**Background**

We supply wear parts to builders and overhaulers of rotary bottle rinsers and fillers. They need pairs of gripper fingers for the neck carriers on the wheel. Each pair takes a PET bottle or preform under its support ring, carries it and hands it over. Carrier, pivots, cam and springs stay on the machine.

**Goals**

- Hold anything from an empty preform to a filled 2 kg bottle, with up to 30 N at each jaw. Some carriers make this grip with the cam, others with the spring.
- Open: the neck enters straight, with at least 0.5 mm free each side. Closed: it can't slip out forwards.
- About 600 pairs a year, by our estimate, at a works cost of 70 euros a pair or less.

**Constraints**

- Neck: PCO 1810 or PCO 1881, 25.8 mm across under a 33 mm support ring.
- Carrier: two 13 mm pivot bushes, 21 mm apart, with retainers that hold the fingers level. The neck centre is 46.5 mm ahead. A fixed 6 mm pin stands on the centreline, 14.3 mm ahead.
- Cam: it needs an 8 mm round surface on each finger, 37.7 mm behind the pivot, 1.2 mm outboard, and up to 26 mm above the ring's underside. It pushes the two together to open, and turns each finger 3.1 degrees from the grip.
- Spring: an eye of 1.2 mm wire, 6.5 mm inside, pulls forwards 15 mm outboard and 0.4 mm ahead of each pivot, 10.5 mm below the ring's underside.
- Room in plan for a pair: 110 x 65 mm. Mass: 120 g a pair at most.
- Two shifts a day, two handovers each turn, no grease. Daily washing with alkaline, acid and chlorinated cleaners; no gaps in a finger that hold water.
- The maker is a general engineering shop with sawing, turning, milling, grinding, sheet work, welding and 3D printing. Its suppliers cast, forge, mould, harden and coat.

**Design reasoning**

### What a 30 N grip asks of each finger

The jaw works 46.5 mm from the pivot, so the grip needs 30 × 46.5 = 1,395 N mm, or 1.4 N m.

- If the cam makes it: 1,395 / 37.7 = 37 N, pushing sideways up to 26 mm above the finger.
- If the spring makes it: 1,395 / 15 = 93 N, pulling below the finger.
- The bottle adds 2 × 9.81 / 2 = 9.8 N downwards on each jaw.

The same finger must serve both kinds of carrier, so each load path is sized for the full grip. The finger has no drive, bearing, cable or hose of its own.

### Two flat levers that never cross

The cam pushes the tails together to open. A straight lever on each side does exactly that. Both levers lie in one plane, so both jaws meet the support ring at one height.

| Choice | Taken | Weighed | Why the other loses |
|---|---|---|---|
| Lever layout | Side by side | Crossed, like scissors | Tails pushed together would close the jaws, and the levers need two levels |
| Finger build | Flat plate with two round studs | Milled from one block | A 98.5 × 28.5 × 40 mm block weighs 0.9 kg for a finger of about 50 g; the cost aim speaks against it |
| | | Investment casting | Tooling is spread over only 600 pairs a year, and bore and seat still need machining |
| Material | 316L stainless | Acetal | The spring stud sees 67 MPa, about where acetal yields |
| | | Aluminium | Alkaline cleaners attack it |
| Stud joint | Pressed and welded | Screwed | Threads hold wash water |

### Keeping the inner edges out of each other's way

The straight inner edge lies 9.5 mm from the bore centre. With the levers parallel, that leaves 2 mm between them. With no bottle, the jaws' heels meet after 1.83 degrees, so the pair needs no separate stop.

Opening brings the tails together. At 3 degrees the tail's end moves in by 42 × sin 3° = 2.2 mm a side, more than the 1 mm available. The inner edge therefore steps back 1.8 mm near the tail. The first 0.3 mm of this comes gradually between notch and step, which keeps 0.6 mm between the plates at full opening. Without that relief they would all but touch.

A 90 degree notch, 4.5 mm deep, clears the carrier's fixed pin. The least gap is 1.2 mm, with the jaws shut empty.

The 65 mm width leaves 7 mm outboard of the spring line, and the lug there ends in a 4 mm radius. The 110 mm length leaves 25.8 mm to share between tip and tail. The tip takes 10 mm and the tail 4.3 mm.

### A seat that lets the neck in and keeps it

The seat is 26 mm across for a 25.8 mm neck, so the jaws close 0.12 degrees past parallel to bed on it. The ring overlaps the seat by (33 − 26) / 2 = 3.5 mm.

The tips reach 10 mm past the neck centre. Closed on parallel levers they stand 21.4 mm apart, which traps the neck. At 3 degrees they stand 27.1 mm apart. Tips 2 mm longer would open to only 24.3 mm, and the neck would not pass.

Heel and tip have 2 mm noses for the neck to slide past. A straight run at 25 degrees leads from heel to seat. A bevel 3 mm long at 30 degrees guides the tip under the support ring.

### Four millimetres of plate, and what that costs in strength

The notch leaves 10.1 mm of shank. There the grip gives 30 × 32.2 / (4 × 10.1² / 6) = 14 MPa, and the bottle's weight gives 9.8 × 32.2 / (10.1 × 4² / 6) = 12 MPa. The spring also twists the lug: 93 × 8.5 = 790 N mm, about 25 MPa in shear. The cam twists the tail: 37 × 28 = 1,036 N mm, about 18 MPa. Annealed 316L yields at about 200 MPa, and I allow 120.

A 5 mm plate would add 19 g a pair and break the 120 g limit. A 3 mm plate would keep only 9/16 of the bending strength. I take 4 mm.

The weak direction is square to the face. By estimate, still to be tested, 38 N at the tip brings the steel beside the bore to my limit. The bottle uses about a fifth of that: (9.8 × 46.5) / (38 × 56.5) = 0.21. A careless hand can bend a mounted finger. That stays open: the buyer must say what push a finger has to bear, and whether the mass may rise for it.

### Studs with no place for water

The tail pin is 8 mm across and 26 mm high, as the cam needs. Its 6.02 mm spigot carries 37 × 26 = 962 N mm, which gives 45 MPa.

The spring post is 6 mm across and 10 mm long. Its 4.52 mm spigot carries 93 × 6.5 = 605 N mm, which gives 67 MPa. A round groove, 0.7 mm deep, keeps the spring's eye in place.

Both spigots are 0.02 mm larger than their holes and bear over nearly the plate's whole thickness. The press fit thus takes the bending of every handover, and the welds mainly seal. But pressing alone takes the rims past yield: at least 193,000 × 0.02 / (2 × 6) = 322 MPa against 200. A lighter fit, or proof that a yielded rim still holds its stud, must be worked out before release. Each stud hole is welded round the spigot's end and again round the shoulder.

### Making 600 pairs

| Piece | Per pair | Material | Process | What it asks of the shape |
|---|---|---|---|---|
| Left and right plate | 1 each | 316L | 5 mm laser-cut blank; outline, holes and bevel milled in one set-up; both faces ground; bore and post hole countersunk at the back; tumbled | 3 mm radii in notch and step, so that a 5 mm cutter clears them |
| Tail pin | 2 | 316L | Spigot turned on bright 8 mm h9 bar; parted, faced, tumbled | The bar's own surface meets the cam |
| Spring post | 2 | 316L | Turned and grooved in one cycle; tumbled | Spigot turned slightly long to feed its weld |

Bore, stud holes and seat share one set-up because the seat's place against the bore decides how the bottle is centred. The two plates have mirrored outlines. Bevel and hole lead-ins make them handed.

Laser blanks and bar need no tooling of their own, which serves the cost aim.

### Assembly and service

1. Press in the tail pin from the top face, over a hollow anvil. Weld it at the back and seal its shoulder.
2. Press in the spring post from the back. Weld it on the top face and seal its shoulder.
3. Check flatness and bore, then pickle and passivate.
4. Gauge the pair on two pins with a sample neck, and pack it together.

On the machine, the fitter unhooks the spring, takes off the retainer and lifts the finger off its bush. Fingers are changed in pairs.

### Check against the brief

| Target | Verdict |
|---|---|
| 2 kg bottle, 30 N grip | Met by calculation for a still bottle at the grip: in the sections worked out above, rims aside, at most 67 MPa, in the post's spigot, against 120. Open: the narrow rims round the studs, which pressing alone takes past yield. To be tested: a bottle swinging at speed, and the spring's extra pull when opening stretches it 0.8 mm further; the sums for these need the buyer's wheel speed and spring rate |
| 0.5 mm free each side | Met at nominal sizes: just under 0.6 mm at the tightest place, the run into the seat. Play in bush and cam eats into this and is to be tested; if it takes over 0.07 mm, that run must be cut back |
| Neck can't slip out forwards | Met while cam or spring holds the grip: tips 21 mm apart, neck 25.8 mm. Against a spring, 2 × 1,395 / 45 × 8 / 15 = 33 N forwards opens the jaws, friction aside; the bottle's pull at wheel speed has yet to be compared with that |
| Fixed pin cleared | Met: 1.2 mm at least |
| Bushes, cam, spring | Met: 13 mm bores, 21 mm apart; 8 mm pins, 37.7 mm behind them; 6 mm posts for the 6.5 mm eyes |
| 110 × 65 mm | Met: 98.5 × 59 mm |
| 120 g a pair | Met: about 103 g |
| No gaps that hold water | To be tested: both stud joints are shut at both ends, but the welds must prove tight |
| Cleaners | To be tested with the customer's agents; 316L and passivating after welding serve this |
| Two shifts, no grease | To be tested: 316L can't be quench-hardened, so the tail pins may wear on the cam and then need a hard surface. Fatigue at the welded studs isn't shown; it must be calculated for the wheel's yearly turns |
| 70 euros a pair | Not costed, which is due before release; flat blanks, bar-turned studs and one milling set-up serve it |

design.py (build123d, millimetres) builds the pieces and their assembly, and ends with product, the parts list, where each made piece names the folder of its shop programs. Its other words: bodies: what moves as one, the first standing still; joins: how the copies of a body hold; joints: a tree, each at 0 in the pose drawn; stops: copies that meet at the end of a range; order: each copy with the way it comes from, and how far; show: about six seconds of the product at work; stands: false if it is held, hung or bolted down; set: formed after fitting; prop: only held or worked on; hosted: borne by the machine named in part_of; part_of: the larger machine; yearly: how many are made in a year; spec: the ratings, loads, sizes and flows of such a product; tools: tool points with their payload.

FILE: design.py
"""Bottle neck gripper fingers: a mirrored pair of welded 316L levers for the carrier of a rotary bottling machine."""

import math

from build123d import *


LEFT, RIGHT = -1, 1
LENGTH = 98.5
PAIR_WIDTH = 59
EDGE_BREAK = 0.25

# Plate. Origin: the bore's centre on the back face; +y toward the tail, +x outboard on the right finger.
THICK = 4
BORE_D = 13  # H7 for the carrier's pivot bush
INNER = 9.5  # bore to the straight inner edge
SHANK_OUTER = 5.1  # bore to the outer edge ahead of the lug
CORNER_R = 3  # step and notch; a 5 mm cutter clears it
TAIL = 42
TIP = LENGTH - TAIL
TAIL_OUTER = 5.5  # bore to the outer edge behind the lug
TAIL_R = 4.3  # outer corner, round the tail pin
TAIL_INNER = 7  # bore to the inner edge at the tail's end
TAIL_INNER_R = 2  # corner behind the tail pin
STEP_AT = 22.2  # the inner edge steps back here, so that the tails can come together
STEP_DEPTH = 1.8
RELIEF = 0.3  # the inner edge falls back this much from notch to step: 0.6 between the plates at full opening
LUG_X, LUG_Y = 15, -0.4
LUG_R = 4
LUG_BLEND = 8
NOTCH_AT = 14.3  # 90 degree vee; room for a centre pin of the carrier
NOTCH_DEPTH = 4.5

# Jaw. On the carrier the bores stand parallel, PIVOT_X to each side of the neck.
PIVOT_X = PAIR_WIDTH / 2 - LUG_X - LUG_R
SEAT_D = 26  # seat under the support ring of a PCO 1810 or PCO 1881 neck
SEAT_AT = 46.5
JAW_WIDTH = 7.8
JAW_LEAD = 25  # degrees, straight run from the heel into the seat
JAW_BLEND = 10
NOSE_R = 2  # heel and tip, which the neck slides past
TIP_R = 1.5  # outer corner of the tip
BEVEL = 3  # ramp that leads the tip under the support ring
BEVEL_ANGLE = 30

# Tail pin, worked by the machine's cam
PIN_D = 8  # h9
PIN_HEIGHT = 26
PIN_X, PIN_Y = TAIL_OUTER - TAIL_R, TAIL - TAIL_R
PIN_HOLE = 6  # H7, takes the pin's spigot

# Spring post, for the eye of the machine's spring
POST_D = 6
POST_LENGTH = 10
POST_HOLE = 4.5  # H7, takes the post's spigot
GROOVE_W = 1.5
GROOVE_DEPTH = 0.7
GROOVE_FROM_END = 3.5

# Spigots and welds
PRESS = 0.02  # H7/r6: a spigot bears over the plate's whole thickness, and leaves no gap for wash water
LEAD_IN = 0.3  # on holes and spigots
ROOT = 0.25  # cone at a spigot's root: it fills the hole's lead-in and lets the shoulder seat
BEAD_D = 5.7
BEAD_W = 1.6  # the post's seam: a ring of overlapping spots, left as welded
BEAD_H = 0.3
BEAD_SPOTS = 18

# Sample neck, PCO 1881: what the jaws grip, no part of the product
NECK_D = 25.8
NECK_BORE = 21.7
NECK_STUB = 9.5  # cut off this far under the support ring
FINISH_D, FINISH_H = 24.2, 17
RING_D, RING_H = 33, 1.5
RIBS = [(28, 6), (27.4, 10), (27.4, 12.7)]  # diameter and height of pilfer bead and thread, as plain rings
RIB_R = 0.9

# The pair stands as on its carrier: plates level, bores upright, inner edges parallel and 2 apart.
BACK_Z = POST_LENGTH
FACE_Z = BACK_Z + THICK  # the support ring lies flat on both jaws

# Swing of each finger in degrees, outward at the jaw
OPEN = 3  # 27.1 between the tips: the neck passes with 0.6 a side
GRIP = -math.degrees((SEAT_D - NECK_D) / 2 / math.hypot(PIVOT_X, SEAT_AT))  # the seats bed on the neck
SHUT = -1.83  # with no bottle, the heels meet

# Loads
PAYLOAD_KG = 2  # a filled bottle
GRIP_N = 30  # at each jaw
CAM_N = GRIP_N * SEAT_AT / PIN_Y  # at the tail pin, if the cam makes the grip
SPRING_N = GRIP_N * SEAT_AT / LUG_X  # at the post, if the spring makes it


def plate_outline():
    """The right finger's outline, from the lug over the tail and down the inner edge to the jaw."""
    seat = Vector(-PIVOT_X, -SEAT_AT)
    seat_r, back_r = SEAT_D / 2, SEAT_D / 2 + JAW_WIDTH
    lead = math.radians(JAW_LEAD)
    seat_start = seat + Vector(math.sin(lead), math.cos(lead)) * seat_r
    heel = (-INNER, seat_start.Y + (seat_start.X + INNER) * math.tan(lead))
    tip_in, tip_out = [(seat.X + math.sqrt(r**2 - (TIP - SEAT_AT) ** 2), -TIP) for r in (seat_r, back_r)]
    wrist = (SHANK_OUTER, seat.Y + math.sqrt(back_r**2 - (SHANK_OUTER - seat.X) ** 2))
    vee = NOTCH_DEPTH + CORNER_R * (math.sqrt(2) - 1)
    notch = [(-INNER, -NOTCH_AT + vee), (-INNER + vee, -NOTCH_AT), (-INNER, -NOTCH_AT - vee)]
    step = [(-INNER + STEP_DEPTH, STEP_AT), (-INNER + RELIEF, STEP_AT - STEP_DEPTH)]
    tail_out, tail_in = (TAIL_OUTER, TAIL), (-TAIL_INNER, TAIL)
    lug_rear, lug_front = (TAIL_OUTER, LUG_Y + LUG_R), (SHANK_OUTER, LUG_Y - LUG_R)
    lug_end = [(LUG_X, LUG_Y - LUG_R), (LUG_X + LUG_R, LUG_Y), (LUG_X, LUG_Y + LUG_R)]

    with BuildSketch() as outline:
        with BuildLine():
            Polyline(lug_end[-1], lug_rear, tail_out, tail_in, *step, *notch, heel, seat_start)
            RadiusArc(seat_start, tip_in, seat_r)
            Line(tip_in, tip_out)
            RadiusArc(tip_out, wrist, -back_r)
            Polyline(wrist, lug_front, lug_end[0])
            ThreePointArc(*lug_end)
        make_face()

        def corners(*points):
            return [outline.vertices().sort_by_distance(point)[0] for point in points]

        fillet(corners(tail_out), TAIL_R)
        fillet(corners(tail_in), TAIL_INNER_R)
        fillet(corners(*step, *notch), CORNER_R)
        fillet(corners(heel, tip_in), NOSE_R)
        fillet(corners(tip_out), TIP_R)
        fillet(corners(wrist), JAW_BLEND)
        fillet(corners(lug_rear, lug_front), LUG_BLEND)
    return outline.sketch


def make_right_plate():
    with BuildPart() as plate:
        extrude(plate_outline(), amount=THICK, dir=(0, 0, 1))
        chamfer(plate.edges().group_by(Axis.Z)[-1], EDGE_BREAK)  # the back's edge is broken by tumbling
        Hole(BORE_D / 2)
        chamfer([rim for face in plate.faces().filter_by(Plane.XY) for hole in face.inner_wires() for rim in hole.edges()], LEAD_IN)
        # the pin goes in from the face and the post from the back; each hole stays square at its far end, where it is welded
        with Locations((PIN_X, PIN_Y, THICK)):
            CounterSinkHole(PIN_HOLE / 2, PIN_HOLE / 2 + LEAD_IN, counter_sink_angle=90)
        with Locations(Pos(LUG_X, LUG_Y) * Rot(180, 0, 0)):
            CounterSinkHole(POST_HOLE / 2, POST_HOLE / 2 + LEAD_IN, counter_sink_angle=90)
        # tip bevel
        with BuildSketch(Plane.YZ):
            drop = BEVEL * math.tan(math.radians(BEVEL_ANGLE))
            Polygon((-TIP + BEVEL, THICK), (-TIP, THICK), (-TIP, THICK - drop), align=None)
        extrude(amount=LUG_X, both=True, mode=Mode.SUBTRACT)
    return plate.part


def make_left_plate():
    right = make_right_plate()
    with BuildPart() as plate:
        mirror(right, about=Plane.YZ)
    return plate.part


def spigot_root(stud, hole):
    """The edge between a stud's shoulder and its spigot."""
    return stud.edges().filter_by(GeomType.CIRCLE).sort_by_distance(((hole + PRESS) / 2, 0, 0))[0]


def make_tail_pin():
    """Origin: the shoulder."""
    with BuildPart() as pin:
        Cylinder(PIN_D / 2, PIN_HEIGHT, align=(Align.CENTER, Align.CENTER, Align.MIN))
        # the spigot's lead-in stands proud of the back and feeds the weld there
        Cylinder((PIN_HOLE + PRESS) / 2, THICK + LEAD_IN, align=(Align.CENTER, Align.CENTER, Align.MAX))
        rims = pin.edges().filter_by(GeomType.CIRCLE).sort_by(Axis.Z)
        chamfer(rims[-1], EDGE_BREAK)
        chamfer(rims[0], LEAD_IN)
        chamfer(spigot_root(pin, PIN_HOLE), ROOT)
    return pin.part


def turned_post(spigot_length):
    """Origin: the shoulder."""
    with BuildPart() as post:
        Cylinder(POST_D / 2, POST_LENGTH, align=(Align.CENTER, Align.CENTER, Align.MAX))
        Cylinder((POST_HOLE + PRESS) / 2, spigot_length, align=(Align.CENTER, Align.CENTER, Align.MIN))
        chamfer(post.edges().sort_by(Axis.Z)[0], EDGE_BREAK)
        chamfer(spigot_root(post, POST_HOLE), ROOT)
        with Locations((0, 0, GROOVE_FROM_END - POST_LENGTH)):
            Torus(POST_D / 2 - GROOVE_DEPTH + GROOVE_W / 2, GROOVE_W / 2, mode=Mode.SUBTRACT)
    return post.part


def make_spring_post():
    """As welded: the spigot's proud end is melted down into the ring bead on the lug."""
    turned = turned_post(THICK)
    with BuildPart() as spot:
        with BuildSketch(Plane.XZ):
            with BuildLine():
                Polyline((0, BEAD_H), (0, 0), (BEAD_W / 2, 0))
                TangentArc((0, BEAD_H), (BEAD_W / 2, 0), tangent=(1, 0))
            make_face()
        revolve(axis=Axis.Z)
    with BuildPart() as post:
        add(turned)
        with Locations((0, 0, THICK)), PolarLocations((BEAD_D - BEAD_W) / 2, BEAD_SPOTS):
            add(spot.part)
    return post.part


def make_sample_neck():
    """Origin: the underside of the support ring."""
    with BuildPart() as neck:
        with BuildSketch(Plane.XZ):
            Polygon((NECK_BORE / 2, -NECK_STUB), (NECK_D / 2, -NECK_STUB), (NECK_D / 2, 0), (RING_D / 2, 0), (RING_D / 2, RING_H),
                    (FINISH_D / 2, RING_H), (FINISH_D / 2, FINISH_H), (NECK_BORE / 2, FINISH_H), align=None)
            with Locations(*[(d / 2 - 2 * RIB_R, z) for d, z in RIBS]):
                SlotOverall(3 * RIB_R, 2 * RIB_R, align=(Align.MIN, Align.CENTER))
        revolve(axis=Axis.Z)
    return neck.part


def finger(side):
    """Where that finger's origin lies."""
    return Pos(side * PIVOT_X, 0, BACK_Z)


def point(side, outboard, toward_tail, up):
    """A point of that finger, in the product's frame."""
    return [side * (PIVOT_X + outboard), toward_tail, BACK_Z + up]


def way(side, outboard, toward_tail, up):
    """A direction of that finger, in the product's frame."""
    return [side * outboard, toward_tail, up]


if __name__ == "__main__":
    tail_pin, spring_post = make_tail_pin(), make_spring_post()
    assembly = Compound(children=[
        finger(LEFT) * make_left_plate(),  # Left plate-1
        finger(RIGHT) * make_right_plate(),  # Right plate-1
        finger(LEFT) * Pos(-PIN_X, PIN_Y, THICK) * tail_pin,  # Tail pin-1
        finger(RIGHT) * Pos(PIN_X, PIN_Y, THICK) * tail_pin,  # Tail pin-2
        finger(LEFT) * Pos(-LUG_X, LUG_Y, 0) * spring_post,  # Spring post-1
        finger(RIGHT) * Pos(LUG_X, LUG_Y, 0) * spring_post,  # Spring post-2
        Pos(0, -SEAT_AT, FACE_Z) * make_sample_neck(),  # Sample neck-1
    ])

STEEL = {"material": "stainless steel 316", "finish": "stainless steel"}  # 316L, the low-carbon grade
FINGERS = {
    "left": (LEFT, "Left plate-1", "Tail pin-1", "Spring post-1"),
    "right": (RIGHT, "Right plate-1", "Tail pin-2", "Spring post-2"),
}
SEAT = (SEAT_D / 2 - PIVOT_X, -SEAT_AT, THICK / 2)  # where the neck bears
JAW = ((SEAT_D + RING_D) / 4 - PIVOT_X, -SEAT_AT, THICK)  # where the support ring lies
LOADS = [  # on plate, tail pin or post; newtons, place and direction on the finger
    (0, GRIP_N, SEAT, (1, 0, 0)),
    (0, 9.81 * PAYLOAD_KG / 2, JAW, (0, 0, -1)),
    (1, CAM_N, (PIN_X, PIN_Y, THICK + PIN_HEIGHT), (1, 0, 0)),
    (2, SPRING_N, (LUG_X, LUG_Y, GROOVE_FROM_END - POST_LENGTH), (0, -1, 0)),
]

# The pair is a passive spare part: pivot pins, bushes, cam and springs stay on the machine, and it has no drives or cables.
product = {
    "name": "Bottle neck gripper fingers",
    "yearly": 600,  # pairs, an estimate
    "part_of": "neck gripper carrier of a rotary bottle rinsing or filling machine",
    "pieces": {
        "Left plate": {"folder": "left_plate", **STEEL},
        "Right plate": {"folder": "right_plate", **STEEL},
        "Tail pin": {"folder": "tail_pin", **STEEL},
        "Spring post": {"folder": "spring_post", **STEEL, "set": True},  # its end is melted by the weld, not riveted
        "Sample neck": {"bought": "PET preform PCO 1881, cut off under its neck", "material": "PET", "finish": "clear", "grams": 6,
                        "prop": True},
    },
    "bodies": {"neck": ["Sample neck-1"], **{f"{hand} finger": copies for hand, (side, *copies) in FINGERS.items()}},
    # Each stud is pressed in to its shoulder and laser-welded at both ends of its hole, so that pickle and wash water stay out:
    # 0.8 deep round the spigot's end, and a seal pass 0.3 deep round the shoulder, without filler, which leaves no bead
    "joins": [[stud, plate, how] for side, plate, *studs in FINGERS.values() for stud in studs for how in ("press", "weld")],
    # two parallel hinges on the carrier's fixed pins; the machine's cam and spring move and hold them
    "joints": [
        {"name": f"{hand} pivot", "type": "hinge", "on": "neck", "moves": f"{hand} finger", "hosted": True,
         "at": point(side, 0, 0, THICK / 2), "axis": [0, 0, side], "range": [SHUT, OPEN]}
        for hand, (side, *copies) in FINGERS.items()
    ],
    # a neck stops each finger at the grip; with none, the two shut on together until their heels meet, at the range's end
    "stops": [{"joint": f"{hand} pivot", "at": GRIP, "between": [plate, "Sample neck-1"]}
              for hand, (side, plate, *studs) in FINGERS.items()],
    # each stud is pressed in over a hollow anvil and welded, the tail pin first; the sample neck then gauges the pair
    "order": [
        *[{"group": f"{hand} finger", "steps": [
            {"put": [plate]},
            {"put": [pin], "from": [0, 0, 1], "travel": 2 * THICK},
            {"put": [post], "from": [0, 0, -1], "travel": 2 * THICK},
        ]} for hand, (side, plate, pin, post) in FINGERS.items()],
        {"put": ["@left finger"]},
        {"put": ["@right finger"], "from": [1, 0, 0], "travel": 30},
        {"put": ["Sample neck-1"], "from": [0, 0, 1], "travel": 30},
    ],
    # two handovers: the jaws open wide enough for the neck to pass, close on it under its support ring, and carry it
    "show": [
        {"move": {f"{hand} pivot": angle for hand in FINGERS}, "seconds": seconds}
        for angle, seconds in 2 * [(OPEN, 0.7), (OPEN, 0.5), (GRIP, 0.7), (GRIP, 1.1)]
    ],
    "tools": [{"on": plate, "at": point(side, *JAW), "payload_kg": PAYLOAD_KG / 2} for side, plate, *studs in FINGERS.values()],
    "stands": False,  # the carrier holds it
    "spec": {
        "size": [LENGTH, PAIR_WIDTH, None],
        "grams": 100,
        "loads": [{"on": copies[piece], "newtons": newtons, "at": point(side, *at), "way": way(side, *direction)}
                  for side, *copies in FINGERS.values() for piece, newtons, at, direction in LOADS],
    },
}
